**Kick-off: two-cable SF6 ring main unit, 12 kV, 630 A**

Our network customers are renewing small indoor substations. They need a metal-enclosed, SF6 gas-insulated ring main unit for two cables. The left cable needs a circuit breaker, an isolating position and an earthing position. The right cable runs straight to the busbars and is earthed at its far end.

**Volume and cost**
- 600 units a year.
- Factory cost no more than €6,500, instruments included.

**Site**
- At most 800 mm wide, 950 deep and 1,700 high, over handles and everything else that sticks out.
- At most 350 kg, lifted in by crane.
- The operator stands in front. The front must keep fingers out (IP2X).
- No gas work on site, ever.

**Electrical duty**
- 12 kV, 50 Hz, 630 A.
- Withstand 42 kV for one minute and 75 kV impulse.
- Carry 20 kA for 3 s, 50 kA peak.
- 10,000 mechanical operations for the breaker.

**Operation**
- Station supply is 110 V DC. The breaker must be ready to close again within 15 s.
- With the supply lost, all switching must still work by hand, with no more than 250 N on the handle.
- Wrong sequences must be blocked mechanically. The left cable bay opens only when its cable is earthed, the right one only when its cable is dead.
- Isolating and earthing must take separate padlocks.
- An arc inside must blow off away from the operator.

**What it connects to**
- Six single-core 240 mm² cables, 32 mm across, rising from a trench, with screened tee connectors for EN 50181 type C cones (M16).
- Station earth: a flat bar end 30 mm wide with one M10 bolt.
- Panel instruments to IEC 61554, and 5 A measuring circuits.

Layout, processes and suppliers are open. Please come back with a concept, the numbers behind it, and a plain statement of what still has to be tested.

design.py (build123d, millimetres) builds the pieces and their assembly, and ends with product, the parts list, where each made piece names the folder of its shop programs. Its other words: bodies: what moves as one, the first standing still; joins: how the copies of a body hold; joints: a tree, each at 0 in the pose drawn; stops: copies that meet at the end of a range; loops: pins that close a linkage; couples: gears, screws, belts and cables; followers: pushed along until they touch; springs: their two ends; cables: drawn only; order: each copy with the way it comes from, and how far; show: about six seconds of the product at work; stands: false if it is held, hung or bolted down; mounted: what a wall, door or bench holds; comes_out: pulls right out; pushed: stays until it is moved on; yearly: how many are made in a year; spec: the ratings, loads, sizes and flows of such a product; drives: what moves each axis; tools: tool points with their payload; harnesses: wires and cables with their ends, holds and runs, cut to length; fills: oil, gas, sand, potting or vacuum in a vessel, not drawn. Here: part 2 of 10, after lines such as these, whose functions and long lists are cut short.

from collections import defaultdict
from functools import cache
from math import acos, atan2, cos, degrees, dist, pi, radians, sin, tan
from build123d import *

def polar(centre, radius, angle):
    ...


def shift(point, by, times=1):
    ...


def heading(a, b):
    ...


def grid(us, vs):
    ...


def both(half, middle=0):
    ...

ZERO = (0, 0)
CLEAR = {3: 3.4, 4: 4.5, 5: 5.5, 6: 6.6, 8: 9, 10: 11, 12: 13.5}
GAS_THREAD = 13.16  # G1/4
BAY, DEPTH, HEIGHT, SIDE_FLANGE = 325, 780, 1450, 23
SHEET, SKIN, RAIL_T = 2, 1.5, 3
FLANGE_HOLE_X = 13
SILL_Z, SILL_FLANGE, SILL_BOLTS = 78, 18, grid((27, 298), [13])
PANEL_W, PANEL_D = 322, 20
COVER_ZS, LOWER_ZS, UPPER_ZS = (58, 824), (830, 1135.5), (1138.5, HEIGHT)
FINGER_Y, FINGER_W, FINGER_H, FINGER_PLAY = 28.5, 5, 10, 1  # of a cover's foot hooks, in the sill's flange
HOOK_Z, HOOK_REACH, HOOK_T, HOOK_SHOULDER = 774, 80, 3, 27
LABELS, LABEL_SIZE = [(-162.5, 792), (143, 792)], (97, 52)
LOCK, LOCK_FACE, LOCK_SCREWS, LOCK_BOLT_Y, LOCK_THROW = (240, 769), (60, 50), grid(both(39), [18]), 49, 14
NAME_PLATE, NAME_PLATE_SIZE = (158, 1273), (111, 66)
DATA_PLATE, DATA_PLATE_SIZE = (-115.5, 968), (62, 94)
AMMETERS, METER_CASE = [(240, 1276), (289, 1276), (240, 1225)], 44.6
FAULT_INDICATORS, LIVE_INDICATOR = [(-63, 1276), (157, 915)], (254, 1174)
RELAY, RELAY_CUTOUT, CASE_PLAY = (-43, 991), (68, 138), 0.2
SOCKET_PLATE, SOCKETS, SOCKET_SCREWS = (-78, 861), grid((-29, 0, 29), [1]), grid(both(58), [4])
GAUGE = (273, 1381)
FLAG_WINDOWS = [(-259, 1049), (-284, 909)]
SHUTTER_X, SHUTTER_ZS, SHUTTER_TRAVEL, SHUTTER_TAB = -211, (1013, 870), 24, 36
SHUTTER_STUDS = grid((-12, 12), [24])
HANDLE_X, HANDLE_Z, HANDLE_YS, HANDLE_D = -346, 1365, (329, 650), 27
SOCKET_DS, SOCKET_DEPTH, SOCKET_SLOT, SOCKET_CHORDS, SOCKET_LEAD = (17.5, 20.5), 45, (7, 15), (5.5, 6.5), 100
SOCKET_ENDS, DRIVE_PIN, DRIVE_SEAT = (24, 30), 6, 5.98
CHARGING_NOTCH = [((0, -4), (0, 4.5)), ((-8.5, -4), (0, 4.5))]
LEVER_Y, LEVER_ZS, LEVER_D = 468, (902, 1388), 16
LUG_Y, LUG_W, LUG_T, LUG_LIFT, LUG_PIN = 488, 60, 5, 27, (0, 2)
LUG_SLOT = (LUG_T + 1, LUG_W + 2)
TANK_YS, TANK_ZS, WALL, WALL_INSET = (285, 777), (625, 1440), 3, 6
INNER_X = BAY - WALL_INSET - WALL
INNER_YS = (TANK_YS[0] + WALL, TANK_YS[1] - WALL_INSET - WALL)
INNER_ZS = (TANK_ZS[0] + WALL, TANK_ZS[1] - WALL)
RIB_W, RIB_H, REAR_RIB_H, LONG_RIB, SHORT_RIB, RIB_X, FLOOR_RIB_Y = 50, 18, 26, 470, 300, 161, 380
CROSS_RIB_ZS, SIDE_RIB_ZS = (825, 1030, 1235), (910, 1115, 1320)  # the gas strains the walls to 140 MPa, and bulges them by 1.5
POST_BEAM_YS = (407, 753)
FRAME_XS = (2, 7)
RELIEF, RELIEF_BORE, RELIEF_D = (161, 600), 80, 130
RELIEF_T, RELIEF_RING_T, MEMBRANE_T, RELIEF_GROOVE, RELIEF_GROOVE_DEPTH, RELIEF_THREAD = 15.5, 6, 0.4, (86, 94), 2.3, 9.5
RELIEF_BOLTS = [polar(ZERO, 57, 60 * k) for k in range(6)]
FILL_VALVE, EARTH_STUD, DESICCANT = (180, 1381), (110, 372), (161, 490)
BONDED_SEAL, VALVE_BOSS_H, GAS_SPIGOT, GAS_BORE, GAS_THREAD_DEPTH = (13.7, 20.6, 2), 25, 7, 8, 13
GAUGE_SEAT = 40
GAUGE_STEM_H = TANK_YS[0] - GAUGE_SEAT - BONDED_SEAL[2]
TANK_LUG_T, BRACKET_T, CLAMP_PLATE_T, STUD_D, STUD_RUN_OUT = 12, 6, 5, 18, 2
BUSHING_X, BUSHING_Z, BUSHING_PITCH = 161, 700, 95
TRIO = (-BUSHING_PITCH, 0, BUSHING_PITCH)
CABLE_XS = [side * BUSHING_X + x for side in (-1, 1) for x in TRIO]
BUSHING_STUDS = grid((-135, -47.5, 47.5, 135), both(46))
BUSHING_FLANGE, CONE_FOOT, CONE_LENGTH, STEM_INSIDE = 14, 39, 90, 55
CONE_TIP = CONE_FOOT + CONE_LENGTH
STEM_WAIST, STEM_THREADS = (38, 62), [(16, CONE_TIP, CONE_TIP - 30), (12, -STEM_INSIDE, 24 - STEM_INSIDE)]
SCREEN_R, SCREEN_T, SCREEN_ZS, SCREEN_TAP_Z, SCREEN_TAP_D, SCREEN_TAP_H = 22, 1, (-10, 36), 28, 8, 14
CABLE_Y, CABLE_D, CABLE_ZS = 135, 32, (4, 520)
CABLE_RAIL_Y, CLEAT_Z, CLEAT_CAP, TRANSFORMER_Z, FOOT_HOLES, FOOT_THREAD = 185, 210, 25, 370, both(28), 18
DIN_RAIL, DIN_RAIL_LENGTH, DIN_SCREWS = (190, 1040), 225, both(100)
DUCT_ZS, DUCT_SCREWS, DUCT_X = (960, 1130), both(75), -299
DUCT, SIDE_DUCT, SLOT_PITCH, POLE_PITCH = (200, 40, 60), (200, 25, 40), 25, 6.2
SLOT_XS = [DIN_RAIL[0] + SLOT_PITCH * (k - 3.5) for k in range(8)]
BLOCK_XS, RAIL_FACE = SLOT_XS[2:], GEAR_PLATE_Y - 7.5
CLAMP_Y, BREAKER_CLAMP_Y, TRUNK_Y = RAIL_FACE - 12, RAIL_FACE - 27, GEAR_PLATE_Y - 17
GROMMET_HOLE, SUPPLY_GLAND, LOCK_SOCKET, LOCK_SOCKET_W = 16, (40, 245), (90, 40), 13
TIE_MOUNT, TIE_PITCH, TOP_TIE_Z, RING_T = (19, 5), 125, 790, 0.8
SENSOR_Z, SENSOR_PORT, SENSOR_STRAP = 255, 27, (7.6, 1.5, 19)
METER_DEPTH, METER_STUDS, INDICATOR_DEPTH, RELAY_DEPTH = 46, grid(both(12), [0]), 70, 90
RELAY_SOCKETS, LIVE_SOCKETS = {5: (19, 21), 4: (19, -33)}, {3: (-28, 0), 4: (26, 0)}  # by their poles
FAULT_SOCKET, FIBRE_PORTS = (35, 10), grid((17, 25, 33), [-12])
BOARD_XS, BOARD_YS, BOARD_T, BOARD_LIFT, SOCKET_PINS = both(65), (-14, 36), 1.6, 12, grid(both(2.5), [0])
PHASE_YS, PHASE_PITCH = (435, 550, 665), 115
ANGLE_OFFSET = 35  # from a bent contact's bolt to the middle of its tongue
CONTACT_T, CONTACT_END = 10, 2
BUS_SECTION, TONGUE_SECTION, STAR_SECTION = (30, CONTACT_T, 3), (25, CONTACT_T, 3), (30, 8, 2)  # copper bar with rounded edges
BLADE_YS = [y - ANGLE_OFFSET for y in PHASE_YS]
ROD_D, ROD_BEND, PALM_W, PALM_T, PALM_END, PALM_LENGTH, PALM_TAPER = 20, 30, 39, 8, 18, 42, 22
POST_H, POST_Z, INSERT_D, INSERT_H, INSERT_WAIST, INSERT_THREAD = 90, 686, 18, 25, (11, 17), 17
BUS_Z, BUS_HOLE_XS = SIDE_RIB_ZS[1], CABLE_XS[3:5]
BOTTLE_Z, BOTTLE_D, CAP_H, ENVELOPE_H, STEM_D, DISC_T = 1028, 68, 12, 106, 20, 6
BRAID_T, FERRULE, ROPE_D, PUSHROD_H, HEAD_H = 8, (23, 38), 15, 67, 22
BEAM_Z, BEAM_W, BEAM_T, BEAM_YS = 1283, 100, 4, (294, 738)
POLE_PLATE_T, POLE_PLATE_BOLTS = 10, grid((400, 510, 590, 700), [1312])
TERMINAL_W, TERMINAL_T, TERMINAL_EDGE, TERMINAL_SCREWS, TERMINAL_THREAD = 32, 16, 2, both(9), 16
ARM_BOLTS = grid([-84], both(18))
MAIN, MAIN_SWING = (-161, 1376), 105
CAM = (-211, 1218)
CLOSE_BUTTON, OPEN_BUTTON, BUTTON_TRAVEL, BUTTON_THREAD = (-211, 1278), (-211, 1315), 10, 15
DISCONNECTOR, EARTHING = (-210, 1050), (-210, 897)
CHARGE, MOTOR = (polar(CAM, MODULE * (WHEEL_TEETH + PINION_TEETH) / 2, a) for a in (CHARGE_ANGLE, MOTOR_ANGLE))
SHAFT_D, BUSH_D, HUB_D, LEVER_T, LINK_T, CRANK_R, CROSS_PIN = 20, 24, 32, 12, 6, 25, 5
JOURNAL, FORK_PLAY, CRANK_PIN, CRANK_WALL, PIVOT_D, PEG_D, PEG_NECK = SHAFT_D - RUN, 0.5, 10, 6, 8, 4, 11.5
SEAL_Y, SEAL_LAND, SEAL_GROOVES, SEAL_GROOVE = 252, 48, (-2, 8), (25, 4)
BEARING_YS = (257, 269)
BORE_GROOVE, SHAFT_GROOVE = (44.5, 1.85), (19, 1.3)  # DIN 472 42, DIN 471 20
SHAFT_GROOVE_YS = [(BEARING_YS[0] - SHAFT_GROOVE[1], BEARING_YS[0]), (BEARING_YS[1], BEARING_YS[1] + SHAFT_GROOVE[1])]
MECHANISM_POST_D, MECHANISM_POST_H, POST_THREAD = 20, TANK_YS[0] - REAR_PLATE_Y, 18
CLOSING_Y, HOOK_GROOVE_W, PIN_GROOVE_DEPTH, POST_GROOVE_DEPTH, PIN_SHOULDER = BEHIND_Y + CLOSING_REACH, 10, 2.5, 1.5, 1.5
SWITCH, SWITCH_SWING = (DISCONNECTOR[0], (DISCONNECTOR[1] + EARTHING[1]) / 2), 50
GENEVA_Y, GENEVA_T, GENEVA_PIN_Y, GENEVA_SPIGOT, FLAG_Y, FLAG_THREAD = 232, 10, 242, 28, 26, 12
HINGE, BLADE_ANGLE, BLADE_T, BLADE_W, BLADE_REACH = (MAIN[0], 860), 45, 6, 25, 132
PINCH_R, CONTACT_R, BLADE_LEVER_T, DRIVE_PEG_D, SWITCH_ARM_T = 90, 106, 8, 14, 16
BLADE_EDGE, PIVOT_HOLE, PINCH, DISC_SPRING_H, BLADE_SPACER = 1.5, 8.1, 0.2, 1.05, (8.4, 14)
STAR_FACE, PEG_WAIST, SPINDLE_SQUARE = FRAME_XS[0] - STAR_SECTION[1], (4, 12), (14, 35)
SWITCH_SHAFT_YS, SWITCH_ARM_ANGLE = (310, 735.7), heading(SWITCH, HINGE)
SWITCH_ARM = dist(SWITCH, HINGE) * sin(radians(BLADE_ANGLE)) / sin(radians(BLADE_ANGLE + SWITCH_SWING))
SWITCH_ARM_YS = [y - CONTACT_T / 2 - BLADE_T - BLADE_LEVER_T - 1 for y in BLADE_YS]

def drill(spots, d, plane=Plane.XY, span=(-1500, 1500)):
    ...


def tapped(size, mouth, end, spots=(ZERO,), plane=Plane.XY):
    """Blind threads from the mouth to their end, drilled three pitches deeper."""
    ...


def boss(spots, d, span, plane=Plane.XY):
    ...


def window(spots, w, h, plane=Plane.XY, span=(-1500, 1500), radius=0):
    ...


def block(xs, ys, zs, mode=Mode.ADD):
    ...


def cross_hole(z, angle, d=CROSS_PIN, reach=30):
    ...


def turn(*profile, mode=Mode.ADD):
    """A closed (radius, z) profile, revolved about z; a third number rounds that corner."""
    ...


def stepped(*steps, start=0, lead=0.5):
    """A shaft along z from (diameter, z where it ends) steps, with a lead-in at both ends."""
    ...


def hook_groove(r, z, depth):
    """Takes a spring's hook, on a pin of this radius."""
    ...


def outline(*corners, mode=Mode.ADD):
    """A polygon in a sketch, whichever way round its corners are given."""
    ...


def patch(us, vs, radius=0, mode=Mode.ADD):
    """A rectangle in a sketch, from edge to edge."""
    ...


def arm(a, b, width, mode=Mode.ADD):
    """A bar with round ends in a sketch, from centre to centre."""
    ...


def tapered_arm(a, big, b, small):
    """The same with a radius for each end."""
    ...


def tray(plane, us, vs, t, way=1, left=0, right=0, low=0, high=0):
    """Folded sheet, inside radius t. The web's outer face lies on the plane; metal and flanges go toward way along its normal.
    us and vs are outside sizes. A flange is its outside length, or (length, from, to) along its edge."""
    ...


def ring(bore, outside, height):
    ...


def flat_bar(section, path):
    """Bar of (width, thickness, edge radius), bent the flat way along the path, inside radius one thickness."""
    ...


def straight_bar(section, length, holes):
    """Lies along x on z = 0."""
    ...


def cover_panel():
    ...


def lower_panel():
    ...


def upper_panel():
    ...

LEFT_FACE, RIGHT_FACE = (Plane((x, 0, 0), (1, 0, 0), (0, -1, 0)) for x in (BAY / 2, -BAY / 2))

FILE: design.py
def make_right_cable_cover():
    with BuildPart() as part:
        cover_panel()
        window([LOCK], LOCK_FACE[0] + 0.6, LOCK_FACE[1] + 0.6, RIGHT_FACE)
        drill([shift(LOCK, p) for p in LOCK_SCREWS], CLEAR[4], RIGHT_FACE)
    return part.part


def make_breaker_fascia():
    with BuildPart() as part:
        upper_panel()
        drill([MAIN, CLOSE_BUTTON, OPEN_BUTTON], 31, LEFT_FACE)
        drill([CAM, CHARGE], 33, LEFT_FACE)
        window(FAULT_INDICATORS[:1], 92, 45, LEFT_FACE)  # IEC 61554, 96 x 48
    return part.part


def make_meter_fascia():
    with BuildPart() as part:
        upper_panel()
        drill([GAUGE], 65, RIGHT_FACE)
        window(AMMETERS, 45.2, 45.2, RIGHT_FACE)  # IEC 61554, 48 x 48
        window([LIVE_INDICATOR], 92, 45, RIGHT_FACE)  # IEC 61554, 96 x 48
    return part.part


def make_switch_fascia():
    with BuildPart() as part:
        lower_panel()
        drill([DISCONNECTOR], 32, LEFT_FACE)
        drill([EARTHING], 27, LEFT_FACE)
        window([shift(EARTHING, (13, 0))], 12, 9, LEFT_FACE, radius=2)
        window(FLAG_WINDOWS, 7, 17, LEFT_FACE)
        window(grid([SHUTTER_X], SHUTTER_ZS), 66, 9, LEFT_FACE, radius=2)
        window([RELAY], *RELAY_CUTOUT, LEFT_FACE)  # IEC 61554, 72 x 144
        window([SOCKET_PLATE], 90, 20, LEFT_FACE, radius=2)
        drill([shift(SOCKET_PLATE, p) for p in SOCKET_SCREWS], CLEAR[4], LEFT_FACE)
    return part.part


def make_cable_fascia():
    with BuildPart() as part:
        lower_panel()
        window(FAULT_INDICATORS[1:], 92, 45, RIGHT_FACE)  # IEC 61554, 96 x 48
    return part.part


@cache
def make_cover_spacer():
    return ring(7, 12, PANEL_D - SHEET)


@cache
def make_fascia_spacer():
    return ring(5, 10, PANEL_D - SKIN)


def make_cover_hook():
    """Reaches under the shelf and stands behind the lock sector, which also keeps its shoulder from rising. Origin: its foot on the cover."""
    with BuildPart() as part:
        tray(Plane.YZ, (0, HOOK_REACH), (-14, HOOK_SHOULDER), HOOK_T, 1, left=25)
        block((0, HOOK_T), (HOOK_REACH - 16, HOOK_REACH), (HOOK_SHOULDER, 46))
    return part.part


@cache
def make_foot_hook():
    """Carries a cable cover on the sill. Its finger lifts out only once the cover's top is free to tilt forward. Lies as on the cover."""
    near, far = both(FINGER_W / 2, FINGER_Y)
    low, tip, top, leg, corner = COVER_ZS[0] + SHEET, SILL_Z - FINGER_H, SILL_Z + 14, 14, 3
    with BuildPart() as part:
        with BuildSketch(Plane.YZ):
            outline((SHEET, top), (SHEET, low + corner), (SHEET + corner, low), (leg, low), (leg, SILL_Z), (near, SILL_Z), (near, tip), (far - 2, tip), (far, SILL_Z), (far, top))
        extrude(amount=HOOK_T)
    return part.part


def shutter(port, slot_z, bore, mirrored):
    """Slides across its port. Origin: on the port's axis, on the shutter's front face."""
    tab_z = slot_z + 1 - port[1]
    with BuildPart() as part:
        tray(Plane.XZ.offset(-SKIN), (-19, 44), (tab_z, 32), SKIN, 1, low=(19, *both(SHUTTER_TAB / 2, 11)))
        drill([ZERO], bore, Plane.XZ)
        with BuildSketch(Plane.XZ):
            arm(shift(SHUTTER_STUDS[0], (0.1, 0)), shift(SHUTTER_STUDS[1], (SHUTTER_TRAVEL - 0.1, 0)), 4.2)
        extrude(amount=-SKIN, mode=Mode.SUBTRACT)
        drill(grid(both(6.5, 11), [-10.5]), 7)
        if mirrored:
            mirror(about=Plane.YZ, mode=Mode.REPLACE)
    return part.part


def make_disconnector_shutter():
    return shutter(DISCONNECTOR, SHUTTER_ZS[0], 32, mirrored=False)


def make_earthing_shutter():
    return shutter(EARTHING, SHUTTER_ZS[1], 30, mirrored=True)


@cache
def make_padlock_tab():
    """Origin: the middle of the slot, on the back of the fascia."""
    with BuildPart() as part:
        tray(Plane.XZ.offset(-SKIN), both(SHUTTER_TAB / 2), (-20, -1.5), SKIN, 1, high=19)
        drill(grid(both(6.5), [-10.3]), 7)
    return part.part


def plain_plate(size, t):
    with BuildPart() as part:
        with BuildSketch():
            RectangleRounded(*size, 2)
        extrude(amount=t)
    return part.part


def make_name_plate():
    return plain_plate(NAME_PLATE_SIZE, 0.8)


def make_data_plate():
    return plain_plate(DATA_PLATE_SIZE, 0.8)


@cache
def make_warning_plate():
    return plain_plate(LABEL_SIZE, 0.5)


def make_socket_plate():
    with BuildPart() as part:
        with BuildSketch():
            RectangleRounded(132, 28, 2)
        extrude(amount=3)
        drill(SOCKETS, 12)
        drill(SOCKET_SCREWS, CLEAR[4])
    return part.part


def make_indicator_board():
    """For each test socket: 1 nF under the bushing's 20 pF, which gives 135 V in service; a bleed resistor and a gas arrester."""
    with BuildPart() as part:
        block(BOARD_XS, BOARD_YS, (0, BOARD_T))
        drill(SOCKET_SCREWS, 4.3)
        drill([shift(socket, pin) for socket in SOCKETS for pin in SOCKET_PINS], 1.3)
    return part.part


@cache
def make_board_spacer():
    return ring(4.3, 8, BOARD_LIFT)


@cache
def make_button_guard():
    """Snaps into the fascia round a push button."""
    with BuildPart() as part:
        turn((14, -5), (15, -5), (16, -2.2), (16, -SKIN - 0.1), (15.4, -SKIN - 0.1), (15.4, 0), (17.5, 0), (16.5, 16), (15, 16), (14, 0))
        for angle in (0, 90):
            window([(0, -3)], 3, 5, Plane.XZ.rotated((0, 0, angle)))
    return part.part


# ---------------------------------------------------------------- Handle and lifting lugs

def make_handle_tube():
    """A socket at each end, slotted for the drive pins: the wider one for the disconnector, the other for earthing and charging.
    Once the toggle is past centre, the pin runs ahead in the cross slot, so that the hand can't slow the blades.
    Charging goes by the notch, whose ramp throws the handle off when motor or spring turns the shaft."""
    length, (narrow, wide), (width, reach) = HANDLE_YS[1] - HANDLE_YS[0], SOCKET_DS, SOCKET_SLOT
    with BuildPart() as part:
        stepped((SOCKET_ENDS[0], 50), (HANDLE_D, length - 55), (SOCKET_ENDS[1], length))
        drill([ZERO], narrow)
        turn((0, length - SOCKET_DEPTH), (wide / 2, length - SOCKET_DEPTH), (wide / 2, length - 2), (wide / 2 + 2, length), (0, length), mode=Mode.SUBTRACT)
        for chord, mouth, root in zip(SOCKET_CHORDS, (0, length), (reach, length - reach)):
            with BuildSketch(Plane.YZ.offset(chord)):
                patch(both(width / 2), (mouth, root))
                patch(both(HANDLE_D), both(width / 2, root))
            extrude(amount=HANDLE_D, mode=Mode.SUBTRACT)
            for angle in both(SOCKET_LEAD / 2):  # a round seat for the pin at each end of the cross slot
                drill([(0, root)], CLEAR[DRIVE_PIN], Plane.YZ.rotated((0, 0, angle)), (0, HANDLE_D))
        with BuildSketch(Plane.YZ):
            for flank in CHARGING_NOTCH:
                arm(*flank, DRIVE_PIN)
        extrude(amount=-HANDLE_D, mode=Mode.SUBTRACT)
        cross_hole(HANDLE_YS[1] - LEVER_Y, 90, LEVER_D + 0.1)
    return part.part


def make_handle_lever():
    with BuildPart() as part:
        stepped((LEVER_D, LEVER_ZS[1] - LEVER_ZS[0]), lead=1.5)
    return part.part


@cache
def make_handle_clip():
    """Origin: under its foot; the handle lies along y."""
    height, grip = -HANDLE_X - BAY - SHEET, HANDLE_D / 2 - 0.1
    with BuildPart() as part:
        with BuildSketch(Plane.XZ):
            with Locations((0, height)):
                Circle(grip + 0.8)
            patch(both(6.8), (0, height))
            with Locations((0, height)):
                Circle(grip, mode=Mode.SUBTRACT)
            patch(both(6), (0.8, height), mode=Mode.SUBTRACT)
            patch(both(11), (height, 2 * height), mode=Mode.SUBTRACT)
        extrude(amount=8, both=True)
        drill([ZERO], 4.1, span=(0, 1))
    return part.part


@cache
def make_lifting_lug():
    """Hangs on its pin under the top flange and pulls up until its flared foot bears. Origin: level with the cabinet's top."""
    half, neck = LUG_W / 2, 1 - SHEET - LUG_T - LUG_LIFT
    with BuildPart() as part:
        with BuildSketch():
            side = [(half - 8, 8), (half, 0), (half, neck), (half + 16, neck - 16), (half + 16, neck - 20)]
            outline(*side, *[(-u, v) for u, v in side[::-1]])
            with Locations((0, -15)):
                SlotOverall(34, 22, mode=Mode.SUBTRACT)
        extrude(amount=LUG_T / 2, both=True)
        drill([LUG_PIN], 4)
    return part.part


@cache
def make_lug_plate():
    """Spreads the lug's pull along the top flange."""
    with BuildPart() as part:
        block(both(FLANGE_HOLE_X - 2 * SHEET), both(120), (0, LUG_T))
        window([ZERO], *LUG_SLOT)
    return part.part


# ---------------------------------------------------------------- Bought instruments: the panel's face is z = 0, the case lies below it

def panel_case(w, h, depth):
    """A case for a cut-out of w x h, with a sprung barb at each side."""
    block(both(w / 2 - CASE_PLAY), both(h / 2 - CASE_PLAY), (-depth, 0))
    with BuildSketch(Plane.XZ) as barbs:
        for s in (-1, 1):
            outline((s * (w / 2 - 1), -SKIN), (s * (w / 2 + 0.6), -SKIN), (s * (w / 2 - 1), -14))
    extrude(barbs.sketch, 6, both=True)


def plug_sockets(sockets, depth, upright=False):
    """Sockets for pluggable terminals of 5.08 pitch in the back of a case."""
    for poles, spot in sockets.items():
        window([spot], *(5.08 * poles + 0.6, 15.6)[::-1 if upright else 1], span=(-depth, 8.2 - depth))


def bezel(w, h, height, radius=2):
    with BuildSketch() as rim:
        RectangleRounded(w, h, radius)
    extrude(rim.sketch, height)


@cache
def make_ammeter():
    with BuildPart() as part:
        bezel(48, 48, 5, 1.5)
        window([ZERO], 42, 42, span=(2, 5))
        window([ZERO], 44.2, 44.2, span=(4, 5))
        block(both(METER_CASE / 2), both(METER_CASE / 2), (-METER_DEPTH, 0))
        window(grid(both(METER_CASE / 2), [0]), 1.4, 14, span=(-SKIN - 12.5, -SKIN - 9))
        boss(METER_STUDS, 4, (-METER_DEPTH - 10, -METER_DEPTH))
    return part.part


@cache
def make_meter_clamp():
    with BuildPart() as part:
        block(both(24), both(24), (-SKIN - 12, -SKIN))
        window([ZERO], METER_CASE + CASE_PLAY, METER_CASE + CASE_PLAY)
        with BuildSketch(Plane.XZ):  # a barb for each of the case's notches
            for s in (-1, 1):
                outline((s * 23, -SKIN - 9), (s * (METER_CASE / 2 - 0.5), -SKIN - 9), (s * 23, -SKIN - 12))
        extrude(amount=6, both=True)
    return part.part


@cache
def make_ammeter_dial():
    with BuildPart() as part:
        block(both(21), both(21), (2, 3.5))
        with BuildSketch(Plane.XY.offset(3.5)):
            with Locations((-13, -13)), PolarLocations(28, 7, 0, 105):
                Rectangle(4, 0.7)
        extrude(amount=-0.3, mode=Mode.SUBTRACT)
        with BuildSketch(Plane.XY.offset(3.5)):
            arm((-13, -13), (-13, 12), 1)
            with Locations((-13, -13)):
                Circle(4)
        extrude(amount=0.4)
    return part.part


@cache
def make_ammeter_glass():
    with BuildPart() as part:
        block(both(22), both(22), (4, 5))
    return part.part


@cache
def make_fault_indicator():
    with BuildPart() as part:
        bezel(96, 48, 10)
        window([ZERO], 86, 38, span=(8.5, 10), radius=1)
        boss(grid((-32, -20, -8, 4), [0]), 4, (8.5, 10))
        panel_case(92, 45, INDICATOR_DEPTH)
        plug_sockets({2: FAULT_SOCKET}, INDICATOR_DEPTH)
        drill(FIBRE_PORTS, 2.3, span=(-INDICATOR_DEPTH, 10 - INDICATOR_DEPTH))
    return part.part


@cache
def make_reset_button():
    with BuildPart() as part:
        stepped((19, 2), (14, 5))
    return part.part


def make_live_indicator():
    with BuildPart() as part:
        bezel(96, 48, 14)
        window([ZERO], 84, 36, span=(12, 14), radius=1)
        boss(grid((-32, -22, -12), [-2]), 6, (12, 13.5))
        panel_case(92, 45, INDICATOR_DEPTH)
        plug_sockets(LIVE_SOCKETS, INDICATOR_DEPTH)
    return part.part


def make_live_indicator_lamps():
    with BuildPart() as part:
        block((-3, 39), (-13, 13), (12, 13))
        boss(grid((4, 18, 32), both(6.5)), 7, (13, 15))
    return part.part


def make_relay():
    with BuildPart() as part:
        bezel(72, 144, 12, 3)
        chamfer(part.edges().group_by(Axis.Z)[-1], 2.5)
        window([(0, 22)], 32, 50, span=(10, 12))
        window(grid([0], both(55)), 60, 6, span=(11, 12))
        drill(grid([0], both(55)), 5, span=(8, 12))
        with BuildSketch(Plane.XY.offset(12)):
            with Locations((0, -28)):
                Rectangle(28, 28, rotation=45)
        extrude(amount=-0.8, mode=Mode.SUBTRACT)
        with BuildSketch(Plane.XY.offset(11.2)):
            with Locations((0, -28)), PolarLocations(9.5, 4):
                RectangleRounded(10, 10, 2, rotation=45)
            with Locations((19, -45)):
                Circle(3.5)
        extrude(amount=2)
        panel_case(*RELAY_CUTOUT, RELAY_DEPTH)
        plug_sockets(RELAY_SOCKETS, RELAY_DEPTH, upright=True)
    return part.part


def make_relay_display():
    with BuildPart() as part:
        block(both(16), both(25, 22), (10, 11.2))
    return part.part


@cache
def make_test_socket():
    with BuildPart() as part:
        stepped((11.9, 0), (18, 6), start=-14, lead=1)
        turn((5, -3), (6.4, -3), (5.9, -6), (5, -6))  # barb
        drill([ZERO], 12, span=(3, 6))
        drill([ZERO], 4, span=(-11, 6))
        boss(SOCKET_PINS, 1, (-20, -14))
    return part.part


def make_gauge():
    with BuildPart() as part:
        stepped((GAS_THREAD, -GAUGE_SEAT), (22, -28), (61, -2), (63, 7), start=-GAUGE_SEAT - 12, lead=1.5)
        drill([ZERO], 4, span=(-GAUGE_SEAT - 12, -20))
        drill([ZERO], 54, span=(0, 7))
        drill([ZERO], 57.2, span=(4, 7))
    return part.part


def make_gauge_dial():
    with BuildPart() as part:
        boss([ZERO], 54, (0, 1))
        with BuildSketch(Plane.XY.offset(1)):
            with PolarLocations(22, 11, -45, 297):
                Rectangle(5, 0.8)
        extrude(amount=-0.3, mode=Mode.SUBTRACT)
        with BuildSketch(Plane.XY.offset(1)):
            outline((-2, -11), (2, -11), (0.4, 19), (-0.4, 19))
            Circle(3)
        extrude(amount=1.5)
    return part.part


def make_gauge_glass():
    with BuildPart() as part:
        boss([ZERO], 57, (4, 6))
    return part.part


def make_lock_case():
    with BuildPart() as part:
        block(both(LOCK_FACE[0] / 2), both(LOCK_FACE[1] / 2), (-60, 7))
        block(both(45), both(25), (-SHEET - 3, -SHEET))
        drill(LOCK_SCREWS, CLEAR[4])
        drill([(0, -LOCK_BOLT_Y)], 12.1, Plane.YZ, (-10, 40))
        drill([(0, -LOCK_BOLT_Y)], 16.2, Plane.YZ, (-LOCK_THROW, 4))
        boss([(-15, 10)], 15, (7, 10))
        block(both(2.5, -15), both(9, 10), (10, 18))
        boss([(-15, -14)], 12, (7, 11))
        boss([(7, -14)], 9, (7, 9))
        boss(grid([17], (6, 16)), 4, (7, 9))
        boss([(22, -14)], 13, (7, 10))
        window([(22, -14)], 2.2, 7.2, span=(-10, 10))
    return part.part


def make_lock_bezel():
    with BuildPart() as part:
        bezel(94, 62, 6, 3)
        chamfer(part.edges().group_by(Axis.Z)[-1], 1.5)
        window([ZERO], LOCK_FACE[0] + 0.4, LOCK_FACE[1] + 0.4)
        drill(LOCK_SCREWS, 4, span=(0, 5.5))
    return part.part


def make_lock_bolt():
    with BuildPart() as part:
        stepped((16, 4), (12, 72))
    return part.part


@cache
def make_key():
    """Origin: at the shoulder; the blade points to -z."""
    with BuildPart() as part:
        with BuildSketch(Plane.XZ):
            patch(both(3.5), (-19, 1))
            patch(both(10), (0, 20), 6)
        extrude(amount=1, both=True)
        drill([(0, 15)], 5, Plane.XZ)
    return part.part


def make_key_ring():
    with BuildPart() as part:
        Torus(8, 0.6)
    return part.part


@cache
def make_thumb_screw():
    with BuildPart() as part:
        stepped((4, 0), (8, 7), (16, 11), start=-28)
    return part.part


# ---------------------------------------------------------------- Bought cable fittings and control gear

@cache
def make_cable_connector():
    """Screened tee for an EN 50181 type C cone. Origin: at the foot of the cone."""
    leg = Plane((0, 0, TANK_YS[0] - CONE_FOOT - CABLE_Y), (1, 0, 0), (0, -1, 0))
    with BuildPart() as part:
        stepped((76, 170), (64, 190), lead=4)
        boss([ZERO], 62, (0, 170), leg)
        boss([ZERO], 46, (170, 240), leg)
        turn((0, 0), (27.3, 0), (22.3, CONE_LENGTH), (0, CONE_LENGTH), mode=Mode.SUBTRACT)
        boss([ZERO], 16, (CONE_LENGTH - 25, CONE_LENGTH))
        drill([ZERO], CABLE_D, leg, (BUSHING_Z - CABLE_ZS[1], 240))
    return part.part


@cache
def make_cable_tail():  # the cable runs on into the trench; core, insulation and sheath are one solid
    with BuildPart() as part:
        boss([ZERO], CABLE_D, (0, CABLE_ZS[1] - CABLE_ZS[0]))
    return part.part


@cache
def make_grommet():
    with BuildPart() as part:
        stepped((50, 0), (44, SHEET), (50, SHEET + 3), start=-3, lead=1)
        drill([ZERO], CABLE_D)
    return part.part


@cache
def make_cleat_base():
    reach = CABLE_RAIL_Y - CABLE_Y
    with BuildPart() as part:
        with BuildSketch():
            patch(both(38), (1, reach), 3)
        extrude(amount=20, both=True)
        drill([ZERO], CABLE_D)
        for span in ((-reach, FOOT_THREAD - reach), (-19, 0)):
            drill(grid(FOOT_HOLES, [0]), 6, Plane.XZ, span)
    return part.part


@cache
def make_cleat_cap():
    with BuildPart() as part:
        with BuildSketch():
            patch(both(38), (-CLEAT_CAP, -1), 3)
        extrude(amount=20, both=True)
        drill([ZERO], CABLE_D)
        drill(grid(FOOT_HOLES, [0]), CLEAR[6], Plane.XZ)
    return part.part


@cache
def make_current_transformer():
    reach = CABLE_RAIL_Y - CABLE_Y
    with BuildPart() as part:
        stepped((88, 30), start=-30, lead=3)
        block(both(37), (10, reach), both(22))
        block(both(16), (-54, -38), both(12))
        drill(grid(both(7), [-49]), 5, span=(0, 12))
        drill(grid(both(7), [4]), 6, Plane.XZ, (52, 54))
        drill([ZERO], 52)
        drill(grid(FOOT_HOLES, [0]), 6, Plane.XZ, (-reach, FOOT_THREAD - reach))
    return part.part


@cache
def make_fault_sensor():
    """Its saddle lies on the cable; a fault current lights the fibre."""
    width, thickness, slot = SENSOR_STRAP
    with BuildPart() as part:
        block(both(CABLE_D / 2), (8, SENSOR_PORT), both(14))
        drill([ZERO], CABLE_D)
        block(both(CABLE_D / 2), (slot, slot + thickness), both(width / 2), Mode.SUBTRACT)
        drill([ZERO], 2.3, Plane.XZ, (-SENSOR_PORT, 5 - SENSOR_PORT))
    return part.part


@cache
def make_sensor_strap():
    width, thickness, slot = SENSOR_STRAP
    with BuildPart() as part:
        with BuildSketch():
            for over, mode in ((thickness, Mode.ADD), (0, Mode.SUBTRACT)):
                Circle(CABLE_D / 2 + over, mode=mode)
                patch(both(CABLE_D / 2 + over), (0, slot + over), mode=mode)
            patch((CABLE_D / 2, CABLE_D / 2 + 6), (2, 10))
        extrude(amount=width / 2, both=True)
    return part.part


def make_din_rail():
    """IEC 60715 hat rail 35 x 7.5."""
    with BuildPart() as part:
        with BuildSketch(Plane.YZ):
            patch(both(13.5), (0, 7.5))
            patch(both(17.5), (6.5, 7.5))
            patch(both(12.5), (1, 8), mode=Mode.SUBTRACT)
        extrude(amount=DIN_RAIL_LENGTH / 2, both=True)
        with BuildSketch():
            with GridLocations(25, 1, 9, 1):
                SlotOverall(15, 5.3)
        extrude(amount=1, mode=Mode.SUBTRACT)
    return part.part


def rail_foot():
    """Hooks for the hat rail, in a device's side view; the lips' front face is at 0."""
    patch(both(17.6), (-1.1, 0), mode=Mode.SUBTRACT)
    patch(both(16.8), (-5, 0), mode=Mode.SUBTRACT)


def wire_clamps(xs, half, height, top, d):
    """Mouths for the wires at both ends of a device on the rail, and wells for their screws."""
    for s in (-1, 1):
        drill(grid(xs, [height]), d, Plane.XZ, sorted((s * half, s * (half - 10))))
    drill(grid(xs, both(half - 12)), d, span=(top - 8, top))


def make_control_breaker():
    with BuildPart() as part:
        with BuildSketch(Plane.YZ):
            patch(both(42), (-4, 44))
            patch(both(22.5), (44, 64))
            patch((2, 9), (64, 73))
            rail_foot()
        extrude(amount=17.8, both=True)
        wire_clamps(both(9), 42, RAIL_FACE - BREAKER_CLAMP_Y, 44, 7)
    return part.part


@cache
def make_terminal_block(poles):
    with BuildPart() as part:
        with BuildSketch(Plane.YZ):
            outline((-22, -4), (22, -4), (22, 24), (13, 39), (-13, 39), (-22, 24))
            rail_foot()
        extrude(amount=poles * POLE_PITCH / 2, both=True)
        wire_clamps([POLE_PITCH * (k - (poles - 1) / 2) for k in range(poles)], 22, RAIL_FACE - CLAMP_Y, 39, 4.5)
    return part.part


@cache
def make_end_clamp():
    with BuildPart() as part:
        with BuildSketch(Plane.YZ):
            outline((-22, -4), (22, -4), (22, 12), (10, 28), (-10, 28), (-22, 12))
            rail_foot()
        extrude(amount=3, both=True)
    return part.part


def slotted_duct(length, width, height):
    with BuildPart() as part:
        with BuildSketch(Plane.YZ):
            patch(both(width / 2), (0, height))
            patch(both(width / 2 - 1.5), (1.5, height), mode=Mode.SUBTRACT)
            for side in both(width / 2):
                patch(both(0.6, side), (height - 5, height - 3), mode=Mode.SUBTRACT)
        extrude(amount=length / 2, both=True)
        window([(x - DIN_RAIL[0], height / 2 + 8) for x in SLOT_XS], 12, height, Plane.XZ)
        drill(grid(DUCT_SCREWS, [0]), CLEAR[4])
    return part.part


def snap_lid(length, width, height):
    side = [(1.2, 1.2), (1.2, -5), (0.2, -5), (-0.5, -3), (0, -3), (0, 0)]
    with BuildPart() as part:
        with BuildSketch(Plane.YZ):
            outline(*[(s * (width / 2 + u), height + v) for s in (1, -1) for u, v in side[::s]])
        extrude(amount=length / 2, both=True)
    return part.part


@cache
def make_wiring_duct():
    return slotted_duct(*DUCT)


@cache
def make_duct_lid():
    return snap_lid(*DUCT)


@cache
def make_side_duct():
    return slotted_duct(*SIDE_DUCT)


@cache
def make_side_duct_lid():
    return snap_lid(*SIDE_DUCT)


@cache
def make_tie_mount():
    """The bundle lies along x, over the bridge."""
    side, height = TIE_MOUNT
    with BuildPart() as part:
        bezel(side, side, 1.5)
        block(both(4.5), both(3), (1.5, height))
        block(both(2.5), both(3), (1.5, height - 1.5), Mode.SUBTRACT)
    return part.part


@cache
def make_wire_grommet():
    with BuildPart() as part:
        stepped((18.5, 0), (GROMMET_HOLE, SHEET), (21, SHEET + 2), start=-2)
        drill([ZERO], 11.5)
    return part.part


def make_supply_gland():
    with BuildPart() as part:
        stepped((16, 0), (15.2, 5.5), (21.2, 19), start=-8)
        turn((0, 19), (10.1, 19), (7.6, 25), (0, 25))
        with BuildSketch():
            RegularPolygon(9.5, 6, major_radius=False)
        extrude(amount=3.5)
        drill([ZERO], 7)
    return part.part


def make_gland_nut():
    with BuildPart() as part:
        with BuildSketch():
            RegularPolygon(11, 6, major_radius=False)
        extrude(amount=5)
        drill([ZERO], 16)
    return part.part


def make_lock_socket():
    """Snaps into the shelf from above; its mouth looks down. Origin: on the shelf's top face."""
    half = LOCK_SOCKET_W / 2
    with BuildPart() as part:
        block(both(half - 0.2), both(half - 0.2), (-14, 10))
        block(both(half + 2), both(half - 0.2), (0, 2))
        with BuildSketch(Plane.XZ):
            for s in (-1, 1):
                outline((s * (half - 1), -SHEET), (s * (half + 0.5), -SHEET), (s * (half - 1), -10))
        extrude(amount=2, both=True)
        window([ZERO], 10, 10, span=(-14, -4.8))
    return part.part


# ---------------------------------------------------------------- Tank

def make_tank_shell():
    """Floor, front wall and roof in one. Origin: on the front wall's outer face, at floor level."""
    depth = TANK_YS[1] - TANK_YS[0]
    with BuildPart() as part:
        tray(Plane.XZ, both(BAY - 0.5), TANK_ZS, WALL, -1, low=depth, high=depth)
        drill(grid(CABLE_XS, [BUSHING_Z]), 58, Plane.XZ)
        drill([MAIN, SWITCH], 50.2, Plane.XZ)
        drill([GAUGE, FILL_VALVE], 14.2, Plane.XZ)
        drill([(RELIEF[0], RELIEF[1] - TANK_YS[0])], RELIEF_BORE, span=(TANK_ZS[0], INNER_ZS[0]))
    return part.part


@cache
def make_tank_side():
    with BuildPart() as part:
        with BuildSketch() as blank:
            patch((0, TANK_YS[1] - INNER_YS[0]), (0, INNER_ZS[1] - INNER_ZS[0]))
            fillet(blank.vertices().group_by(Axis.X)[0], WALL)
        extrude(amount=WALL)
    return part.part


def make_tank_back():
    with BuildPart() as part:
        block(both(INNER_X), (0, INNER_ZS[1] - INNER_ZS[0]), (0, WALL))
    return part.part


def make_centre_frame():
    """Braces floor, front and roof between the bays and carries the star bar; open at the rear, where the busbars come in."""
    front, rear = INNER_YS
    with BuildPart() as part:
        with BuildSketch() as blank:
            patch((front, rear), INNER_ZS)
            chamfer(blank.vertices(), 8)
            patch((front + 40, rear - REAR_RIB_H - 32), (INNER_ZS[0] + 40, HINGE[1] - 20), 15, Mode.SUBTRACT)
            patch((rear - REAR_RIB_H - 2, rear + 30), (CROSS_RIB_ZS[0] - RIB_W / 2 - 2, BUS_Z), 5, Mode.SUBTRACT)
            patch((front + 30, rear + 30), (HINGE[1] + 20, INNER_ZS[1] - 45), 15, Mode.SUBTRACT)
        extrude(amount=FRAME_XS[1] - FRAME_XS[0])
        drill(grid(PHASE_YS, [HINGE[1]]), CLEAR[10])
    return part.part


def channel(length, width, height):
    """Lies along x and stands on its legs."""
    with BuildPart() as part:
        tray(Plane.XY.offset(height), both(length / 2), both(width / 2), WALL, -1, low=height, high=height)
    return part.part


@cache
def make_long_rib():
    return channel(LONG_RIB, RIB_W, RIB_H)


@cache
def make_short_rib():
    return channel(SHORT_RIB, RIB_W, RIB_H)


@cache
def make_rear_rib():
    return channel(2 * RIB_X + SHORT_RIB, RIB_W, REAR_RIB_H)


def make_post_beam():
    return channel(POST_BEAM_YS[1] - POST_BEAM_YS[0], 70, POST_Z - INNER_ZS[0])


@cache
def make_tank_lug():
    """Origin: in its tapped hole; it is welded by the edge toward +x."""
    with BuildPart() as part:
        block((-12, 22), both(13), (0, TANK_LUG_T))
        drill([ZERO], 8)
    return part.part


@cache
def make_tank_stud():
    with BuildPart() as part:
        stepped((STUD_D, WALL_INSET), (8, WALL_INSET + 16), lead=0.8)
    return part.part


@cache
def make_clamp_stud():
    """Its collar keeps the plate from crushing the bushings' flanges."""
    with BuildPart() as part:
        stepped((STUD_D, BUSHING_FLANGE - 0.2), (8, BUSHING_FLANGE + 17), lead=0.8)
    return part.part


@cache
def make_mechanism_post():
    with BuildPart() as part:
        stepped((MECHANISM_POST_D, MECHANISM_POST_H))
        tapped(8, MECHANISM_POST_H, MECHANISM_POST_H - POST_THREAD)
    return part.part


def make_anchor_post():
    """A mechanism post whose groove keeps the closing spring off the tank wall."""
    with BuildPart() as part:
        add(make_mechanism_post())
        hook_groove(MECHANISM_POST_D / 2, TANK_YS[0] - CLOSING_Y, POST_GROOVE_DEPTH)
    return part.part


@cache
def make_seal_housing():
    """A 6004 bearing between a shoulder and a circlip, in front of two O-rings. Origin: on the wall's outer face."""
    top, clip, shoulder = (TANK_YS[0] - y for y in (SEAL_Y, *BEARING_YS))
    bore, seat = (SHAFT_D + 0.5) / 2, 41.99 / 2  # the bore lets the wall tilt under the gas; 42 M7
    with BuildPart() as part:
        stepped((50, 0), (56, top), start=-9)
        turn((0, -9), (bore, -9), (bore, shoulder - 2), (18, shoulder - 2), (18, shoulder), (seat, shoulder), (seat, top - 1), (seat + 0.5, top), (0, top), mode=Mode.SUBTRACT)
        drill([ZERO], BORE_GROOVE[0], span=(clip, clip + BORE_GROOVE[1]))
        for z in SEAL_GROOVES:
            drill([ZERO], SEAL_GROOVE[0], span=both(SEAL_GROOVE[1] / 2, z))
    return part.part


def gas_port(d, length):
    """Its spigot is welded into the tank's wall. Origin: on the wall's outer face."""
    with BuildPart() as part:
        stepped((14, 0), (d, length), start=-GAS_SPIGOT)
        drill([ZERO], GAS_BORE)
        tapped(GAS_THREAD, length, length - GAS_THREAD_DEPTH)
    return part.part


def make_gauge_stem():
    return gas_port(22, GAUGE_STEM_H)


def make_valve_boss():
    return gas_port(28, VALVE_BOSS_H)


@cache
def make_bonded_seal():
    return ring(*BONDED_SEAL)


def make_fill_valve():
    with BuildPart() as part:
        stepped((GAS_THREAD, 0), (22, 22), (30, 42), start=-12)
        with BuildSketch():
            RegularPolygon(13.5, 6, major_radius=False)
        extrude(amount=10)
        drill([ZERO], GAS_BORE, span=(-12, 16))
    return part.part


def make_relief_flange():
    with BuildPart() as part:
        boss([ZERO], RELIEF_D, (0, RELIEF_T))
        drill([ZERO], RELIEF_BORE)
        with BuildSketch(Plane.XY.offset(RELIEF_T)):
            Circle(RELIEF_GROOVE[1] / 2)
            Circle(RELIEF_GROOVE[0] / 2, mode=Mode.SUBTRACT)
        extrude(amount=-RELIEF_GROOVE_DEPTH, mode=Mode.SUBTRACT)
        tapped(6, RELIEF_T, RELIEF_T - RELIEF_THREAD, RELIEF_BOLTS)  # blind, so that no gas gets round the seal
    return part.part

def make_bursting_disc():
    with BuildPart() as part:
        with BuildSketch(Plane.XZ):
            with BuildLine():
                RadiusArc((0, 10), (38, 0), 77.2)
                Polyline((38, 0), (RELIEF_D / 2, 0), (RELIEF_D / 2, MEMBRANE_T), (38, MEMBRANE_T))
                RadiusArc((0, 10 + MEMBRANE_T), (38, MEMBRANE_T), 77.2)
                Line((0, 10), (0, 10 + MEMBRANE_T))
            make_face()
        revolve(axis=Axis.Z)
        drill(RELIEF_BOLTS, CLEAR[6])
    return part.part


def make_relief_ring():
    with BuildPart() as part:
        boss([ZERO], RELIEF_D, (0, RELIEF_RING_T))
        drill([ZERO], RELIEF_BORE)
        drill(RELIEF_BOLTS, CLEAR[6])
    return part.part


def make_desiccant():
    with BuildPart() as part:
        with BuildSketch():
            RectangleRounded(130, 56, 8)
        extrude(amount=35)
        block(both(88), both(14), (0, 2))
        drill(grid(both(77), [0]), CLEAR[8])
    return part.part


# ---------------------------------------------------------------- Bushings and bars

def bushing_core(mode):
    """The copper stem; its waist and a knurl key it in the resin."""
    low, high = STEM_WAIST
    turn((0, -STEM_INSIDE), (13, -STEM_INSIDE, 1), (13, low), (11, low + 4), (11, high - 4), (13, high), (13, CONE_TIP), (0, CONE_TIP), mode=mode)


def screen_tube(mode):
    turn(*grid([SCREEN_R], SCREEN_ZS[::-1]), *grid([SCREEN_R + SCREEN_T], SCREEN_ZS), mode=mode)


@cache
def make_bushing():
    """Outer cone, EN 50181 type C. Origin: on the tank wall's outer face."""
    with BuildPart() as part:
        turn((0, 4 - STEM_INSIDE), (26, 4 - STEM_INSIDE, 6), (28.5, -4), (28.5, 0), (44, 0), (44, BUSHING_FLANGE, 1),
             (35, BUSHING_FLANGE, 1.5), (35, CONE_FOOT, 1), (28, CONE_FOOT), (23, CONE_TIP, 1), (0, CONE_TIP))
        turn((32.6, 0), (38.2, 0), (38, 3.1), (32.8, 3.1), mode=Mode.SUBTRACT)
        bushing_core(Mode.SUBTRACT)
        screen_tube(Mode.SUBTRACT)
        drill([(0, SCREEN_TAP_Z)], SCREEN_TAP_D, Plane.XZ, (-SCREEN_R - SCREEN_TAP_H, -SCREEN_R))
    return part.part


@cache
def make_bushing_stem():
    with BuildPart() as part:
        bushing_core(Mode.ADD)
        for hole in STEM_THREADS:
            tapped(*hole)
    return part.part


@cache
def make_bushing_screen():
    """The cast-in electrode of the voltage indicator."""
    with BuildPart() as part:
        screen_tube(Mode.ADD)
        drill([(0, SCREEN_TAP_Z)], SCREEN_TAP_D + 0.1, Plane.XZ, (-35, 0))
    return part.part


@cache
def make_screen_terminal():
    with BuildPart() as part:
        boss([ZERO], SCREEN_TAP_D, (0, SCREEN_TAP_H))
        tapped(4, SCREEN_TAP_H, SCREEN_TAP_H / 2)
    return part.part


@cache
def make_bushing_plate():
    """Non-magnetic, as it closes round each phase."""
    with BuildPart() as part:
        with BuildSketch():
            RectangleRounded(292, 116, 8)
        extrude(amount=CLAMP_PLATE_T)
        drill(grid(TRIO, [0]), 74)
        drill(BUSHING_STUDS, CLEAR[8])
    return part.part


def insert_body(z, way, mode):
    """A knurled and waisted insert whose face lies at z; its round end eases the field."""
    r, (near, far) = INSERT_D / 2, INSERT_WAIST
    profile = (0, 0), (r, 0), (r, near), (r - 1.5, near + 2), (r - 1.5, far - 2), (r, far), (r, INSERT_H, 4), (0, INSERT_H)
    turn(*[(u, z + way * v, *corner) for u, v, *corner in profile], mode=mode)


@cache
def make_insert():
    with BuildPart() as part:
        insert_body(0, 1, Mode.ADD)
        tapped(10, 0, INSERT_THREAD)
    return part.part


def sheds(core, rim, heights):
    return [p for z in heights for p in ((core, z - 4, 2.5), (rim, z - 2, 2), (rim, z + 2, 2), (core, z + 4, 2.5))]


@cache
def make_post_insulator():
    with BuildPart() as part:
        turn((0, 0), (22, 0, 1), (22, 6, 2), (18, 10, 3), *sheds(18, 28, (21, 37, 53, 69)), (18, POST_H - 10, 3), (20, POST_H - 7, 2), (20, POST_H, 1), (0, POST_H))
        insert_body(0, 1, Mode.SUBTRACT)
        insert_body(POST_H, -1, Mode.SUBTRACT)
    return part.part


def bent_rod(path, last_face):
    """Copper rod with a palm at each end. The path runs from the bushing's bolt, at the origin, to the other; last_face is that bolt's axis."""
    points, heel = [Vector(p) for p in path], PALM_LENGTH - PALM_END
    ends = [Plane(points[0], (0, 1, 0), points[1] - points[0]), Plane(points[-1], last_face, points[-2] - points[-1])]
    necks = [end.offset(heel + PALM_TAPER) for end in ends]
    with BuildPart() as part:
        with BuildLine() as line:
            FilletPolyline(necks[0].origin, *points[1:-1], necks[1].origin, radius=ROD_BEND)
        with BuildSketch(necks[0]):
            Circle(ROD_D / 2)
        sweep(path=line.wire())
        for end, neck, bolt in zip(ends, necks, (12, 10)):
            with BuildSketch(end.offset(-PALM_END)):
                Rectangle(PALM_T, PALM_W)
            extrude(amount=PALM_LENGTH)
            with BuildSketch(end.offset(heel)):
                Rectangle(PALM_T, PALM_W)
            with BuildSketch(neck):
                Circle(ROD_D / 2 - 0.05)
            loft()
            drill([ZERO], CLEAR[bolt], Plane(origin=end.origin, z_dir=end.x_dir), both(PALM_T))
    return part.part


PALM_Y = TANK_YS[0] + STEM_INSIDE + PALM_T / 2


def feeder_path(x, y):
    rise, run = POST_Z + POST_H + PALM_T / 2 - BUSHING_Z, y - PALM_Y
    return [(0, 0, 0), (0, 0, rise), (0, run, rise)] + [(HINGE[0] - x, run, rise)] * (x != HINGE[0]), (0, 0, 1)


def riser_path(x, bus_x, y):
    run = y + (CONTACT_T + PALM_T) / 2 - PALM_Y
    return [(0, 0, 0), (0, 0, 70), (bus_x - x, run, 330), (bus_x - x, run, BUS_Z - BUSHING_Z)], (0, 1, 0)


RODS = {
    "Front feeder": feeder_path(CABLE_XS[1], PHASE_YS[0]),
    "Middle feeder": feeder_path(CABLE_XS[0], PHASE_YS[1]),
    "Rear feeder": feeder_path(CABLE_XS[2], PHASE_YS[2]),
    "Front riser": riser_path(CABLE_XS[4], BUS_HOLE_XS[1], BLADE_YS[0]),
    "Middle riser": riser_path(CABLE_XS[3], BUS_HOLE_XS[0], BLADE_YS[1]),
    "Rear riser": riser_path(CABLE_XS[5], BUS_HOLE_XS[1], BLADE_YS[2]),
}


def make_front_feeder():
    return bent_rod(*RODS["Front feeder"])


def make_middle_feeder():
    return bent_rod(*RODS["Middle feeder"])


def make_rear_feeder():
    return bent_rod(*RODS["Rear feeder"])


def make_front_riser():
    return bent_rod(*RODS["Front riser"])


def make_middle_riser():
    return bent_rod(*RODS["Middle riser"])


def make_rear_riser():
    return bent_rod(*RODS["Rear riser"])


BUS_XS = (MAIN[0] + BEAM_W / 2 + POLE_PLATE_T + BRAID_T, INNER_X - RIB_H - POST_H)
BUSBAR_PATH = [(x, y, 0) for x, ys in ((BUS_XS[0] + CONTACT_T / 2, (16, -ANGLE_OFFSET)), (BUS_XS[1] - CONTACT_T / 2, (-ANGLE_OFFSET, 16))) for y in ys]


@cache
def make_busbar():
    """Stands on edge, with a foot at each end. Origin: on the line of the feet's bolts."""
    with BuildPart() as part:
        flat_bar(BUS_SECTION, BUSBAR_PATH)
        drill([ZERO], CLEAR[10], Plane.YZ)
        drill(grid(BUS_HOLE_XS, [0]), CLEAR[10], Plane.XZ)
    return part.part


def contact_path(height):
    return [(0, 16, CONTACT_T / 2), (0, -ANGLE_OFFSET, CONTACT_T / 2), (0, -ANGLE_OFFSET, height)]


PIVOT_Z = HINGE[1] - POST_Z - POST_H - PALM_T
CONTACTS = {
    "Hinge contact": (BUS_SECTION, contact_path(PIVOT_Z + 15)),
    "Line contact": (TONGUE_SECTION, contact_path(BOTTLE_Z - TERMINAL_T - HINGE[1] - CONTACT_R)),
    "Earth contact": (TONGUE_SECTION, contact_path(STAR_FACE - HINGE[0] - CONTACT_R)),
}


def angle_contact(section, path, pivot=False):
    """Its round edges and ends lead the blades on and ease the field. Origin: under the foot's bolt; the tongue stands toward -y."""
    with BuildPart() as part:
        flat_bar(section, path)
        fillet([edge for axis in (Axis.Y, Axis.Z) for edge in part.faces().sort_by(axis)[-1].edges()], CONTACT_END)
        drill([ZERO], CLEAR[10])
        if pivot:
            drill([(0, PIVOT_Z)], PIVOT_HOLE, Plane.XZ)
    return part.part


@cache
def make_hinge_contact():
    return angle_contact(*CONTACTS["Hinge contact"], pivot=True)


@cache
def make_line_contact():
    return angle_contact(*CONTACTS["Line contact"])


@cache
def make_earth_contact():
    return angle_contact(*CONTACTS["Earth contact"])


def make_star_bar():
    return straight_bar(STAR_SECTION, 2 * PHASE_PITCH + 90, (0, *both(PHASE_PITCH)))


# ---------------------------------------------------------------- Three-position switch

@cache
def make_blade():
    with BuildPart() as part:
        with BuildSketch():
            arm(ZERO, (BLADE_REACH - BLADE_W / 2, 0), BLADE_W)
        extrude(amount=BLADE_T)
        fillet(part.edges().filter_by(Plane.XY), BLADE_EDGE)
        drill(grid((0, PINCH_R), [0]), PIVOT_HOLE)
    return part.part


@cache
def make_blade_spacer():
    """Shorter than a tongue is thick: the tongue lifts the blades off it, and takes the disc springs' force, 270 N a face."""
    return ring(*BLADE_SPACER, CONTACT_T - PINCH)


@cache
def make_disc_spring():
    """1.25 high when free; 350 N as fitted."""
    with BuildPart() as part:
        turn((4.1, DISC_SPRING_H - 0.7), (8.5, 0), (9, 0), (9, 0.7), (4.6, DISC_SPRING_H), (4.1, DISC_SPRING_H))
    return part.part


@cache
def make_blade_lever():
    """Is bolted to a pair of blades. At both ends of the travel the crank stands square to its slot and locks them."""
    span, angle = dist(HINGE, SWITCH), heading(HINGE, SWITCH) - BLADE_ANGLE
    gusset = [(70, 0), polar(ZERO, 80, angle)]
    with BuildPart() as part:
        with BuildSketch() as blank:
            arm(ZERO, (PINCH_R, 0), BLADE_W - 3)
            arm(ZERO, polar(ZERO, span, angle), 36)
            outline(ZERO, *gusset)
            fillet([blank.vertices().sort_by_distance((*p, 0))[0] for p in (*gusset, (14, -11))], 6)
            Circle(span - 21, mode=Mode.INTERSECT)
            arm(polar(ZERO, span - SWITCH_ARM - 1, angle), polar(ZERO, span, angle), DRIVE_PEG_D + FORK_PLAY, Mode.SUBTRACT)
        extrude(amount=BLADE_LEVER_T)
        drill([ZERO, (PINCH_R, 0)], PIVOT_HOLE)
    return part.part


@cache
def make_drive_peg():
    """Its waist keys it in the switch shaft's crank."""
    r, (near, far), tip = DRIVE_PEG_D / 2, PEG_WAIST, SWITCH_ARM_T + BLADE_LEVER_T + 0.5
    with BuildPart() as part:
        turn((0, 0), (r, 0), (r, near), (r - 1, near + 2), (r - 1, far - 2), (r, far), (r, tip - 0.5), (r - 0.5, tip), (0, tip))
    return part.part


PEG_SEATS = [Plane((SWITCH_ARM, 0, SWITCH_SHAFT_YS[1] - y + SWITCH_ARM_T), (1, 0, 0), (0, 0, -1)) for y in SWITCH_ARM_YS]


def make_switch_shaft():
    """Cast resin, with a crank for each phase. Origin: at the shoulder of the rear journal."""
    length, (square, depth) = SWITCH_SHAFT_YS[1] - SWITCH_SHAFT_YS[0], SPINDLE_SQUARE
    with BuildPart() as lever:
        with BuildSketch():
            tapered_arm(ZERO, 23, (SWITCH_ARM, 0), 13)
        extrude(amount=SWITCH_ARM_T)
        fillet(lever.edges().filter_by(Plane.XY), 3)
    peg = make_drive_peg()
    with BuildPart() as part:
        stepped((SHAFT_D - 0.2, 0), (36, length), start=-13, lead=1)
        with Locations(*PEG_SEATS):
            with Locations((-SWITCH_ARM, 0)):
                add(lever.part)
            add(peg, mode=Mode.SUBTRACT)
        window([ZERO], square, square, span=(length - depth, length))
    return part.part


def through_seal(origin_y):
    """The steps of a shaft from its seal land out through its bearing, which sits between two circlips."""
    steps = [step for near, far in SHAFT_GROOVE_YS[::-1] for step in ((SHAFT_D, origin_y - far), (SHAFT_GROOVE[0], origin_y - near))]
    return [*steps, (SHAFT_D, origin_y - SEAL_Y)]


def make_switch_spindle():
    """Its square is cast into the switch shaft. Origin: at the square's shoulder."""
    y, (square, depth) = SWITCH_SHAFT_YS[0], SPINDLE_SQUARE
    with BuildPart() as part:
        stepped(*through_seal(y), (JOURNAL, y - GENEVA_Y - 1), lead=1.5)
        boss([ZERO], SHAFT_D, (0, 2))
        block(both(square / 2), both(square / 2), (-depth, 0))
        cross_hole(y - GENEVA_PIN_Y, -SWITCH_ARM_ANGLE)
    return part.part


def make_bearing_arm():
    with BuildPart() as part:
        with BuildSketch():
            outline((-97, -31), (-70, -31), (0, -20), (0, 20), (-70, 31), (-97, 31))
            Circle(20)
        extrude(amount=BRACKET_T)
        drill([ZERO], BUSH_D)
        drill(ARM_BOLTS, CLEAR[8])
    return part.part
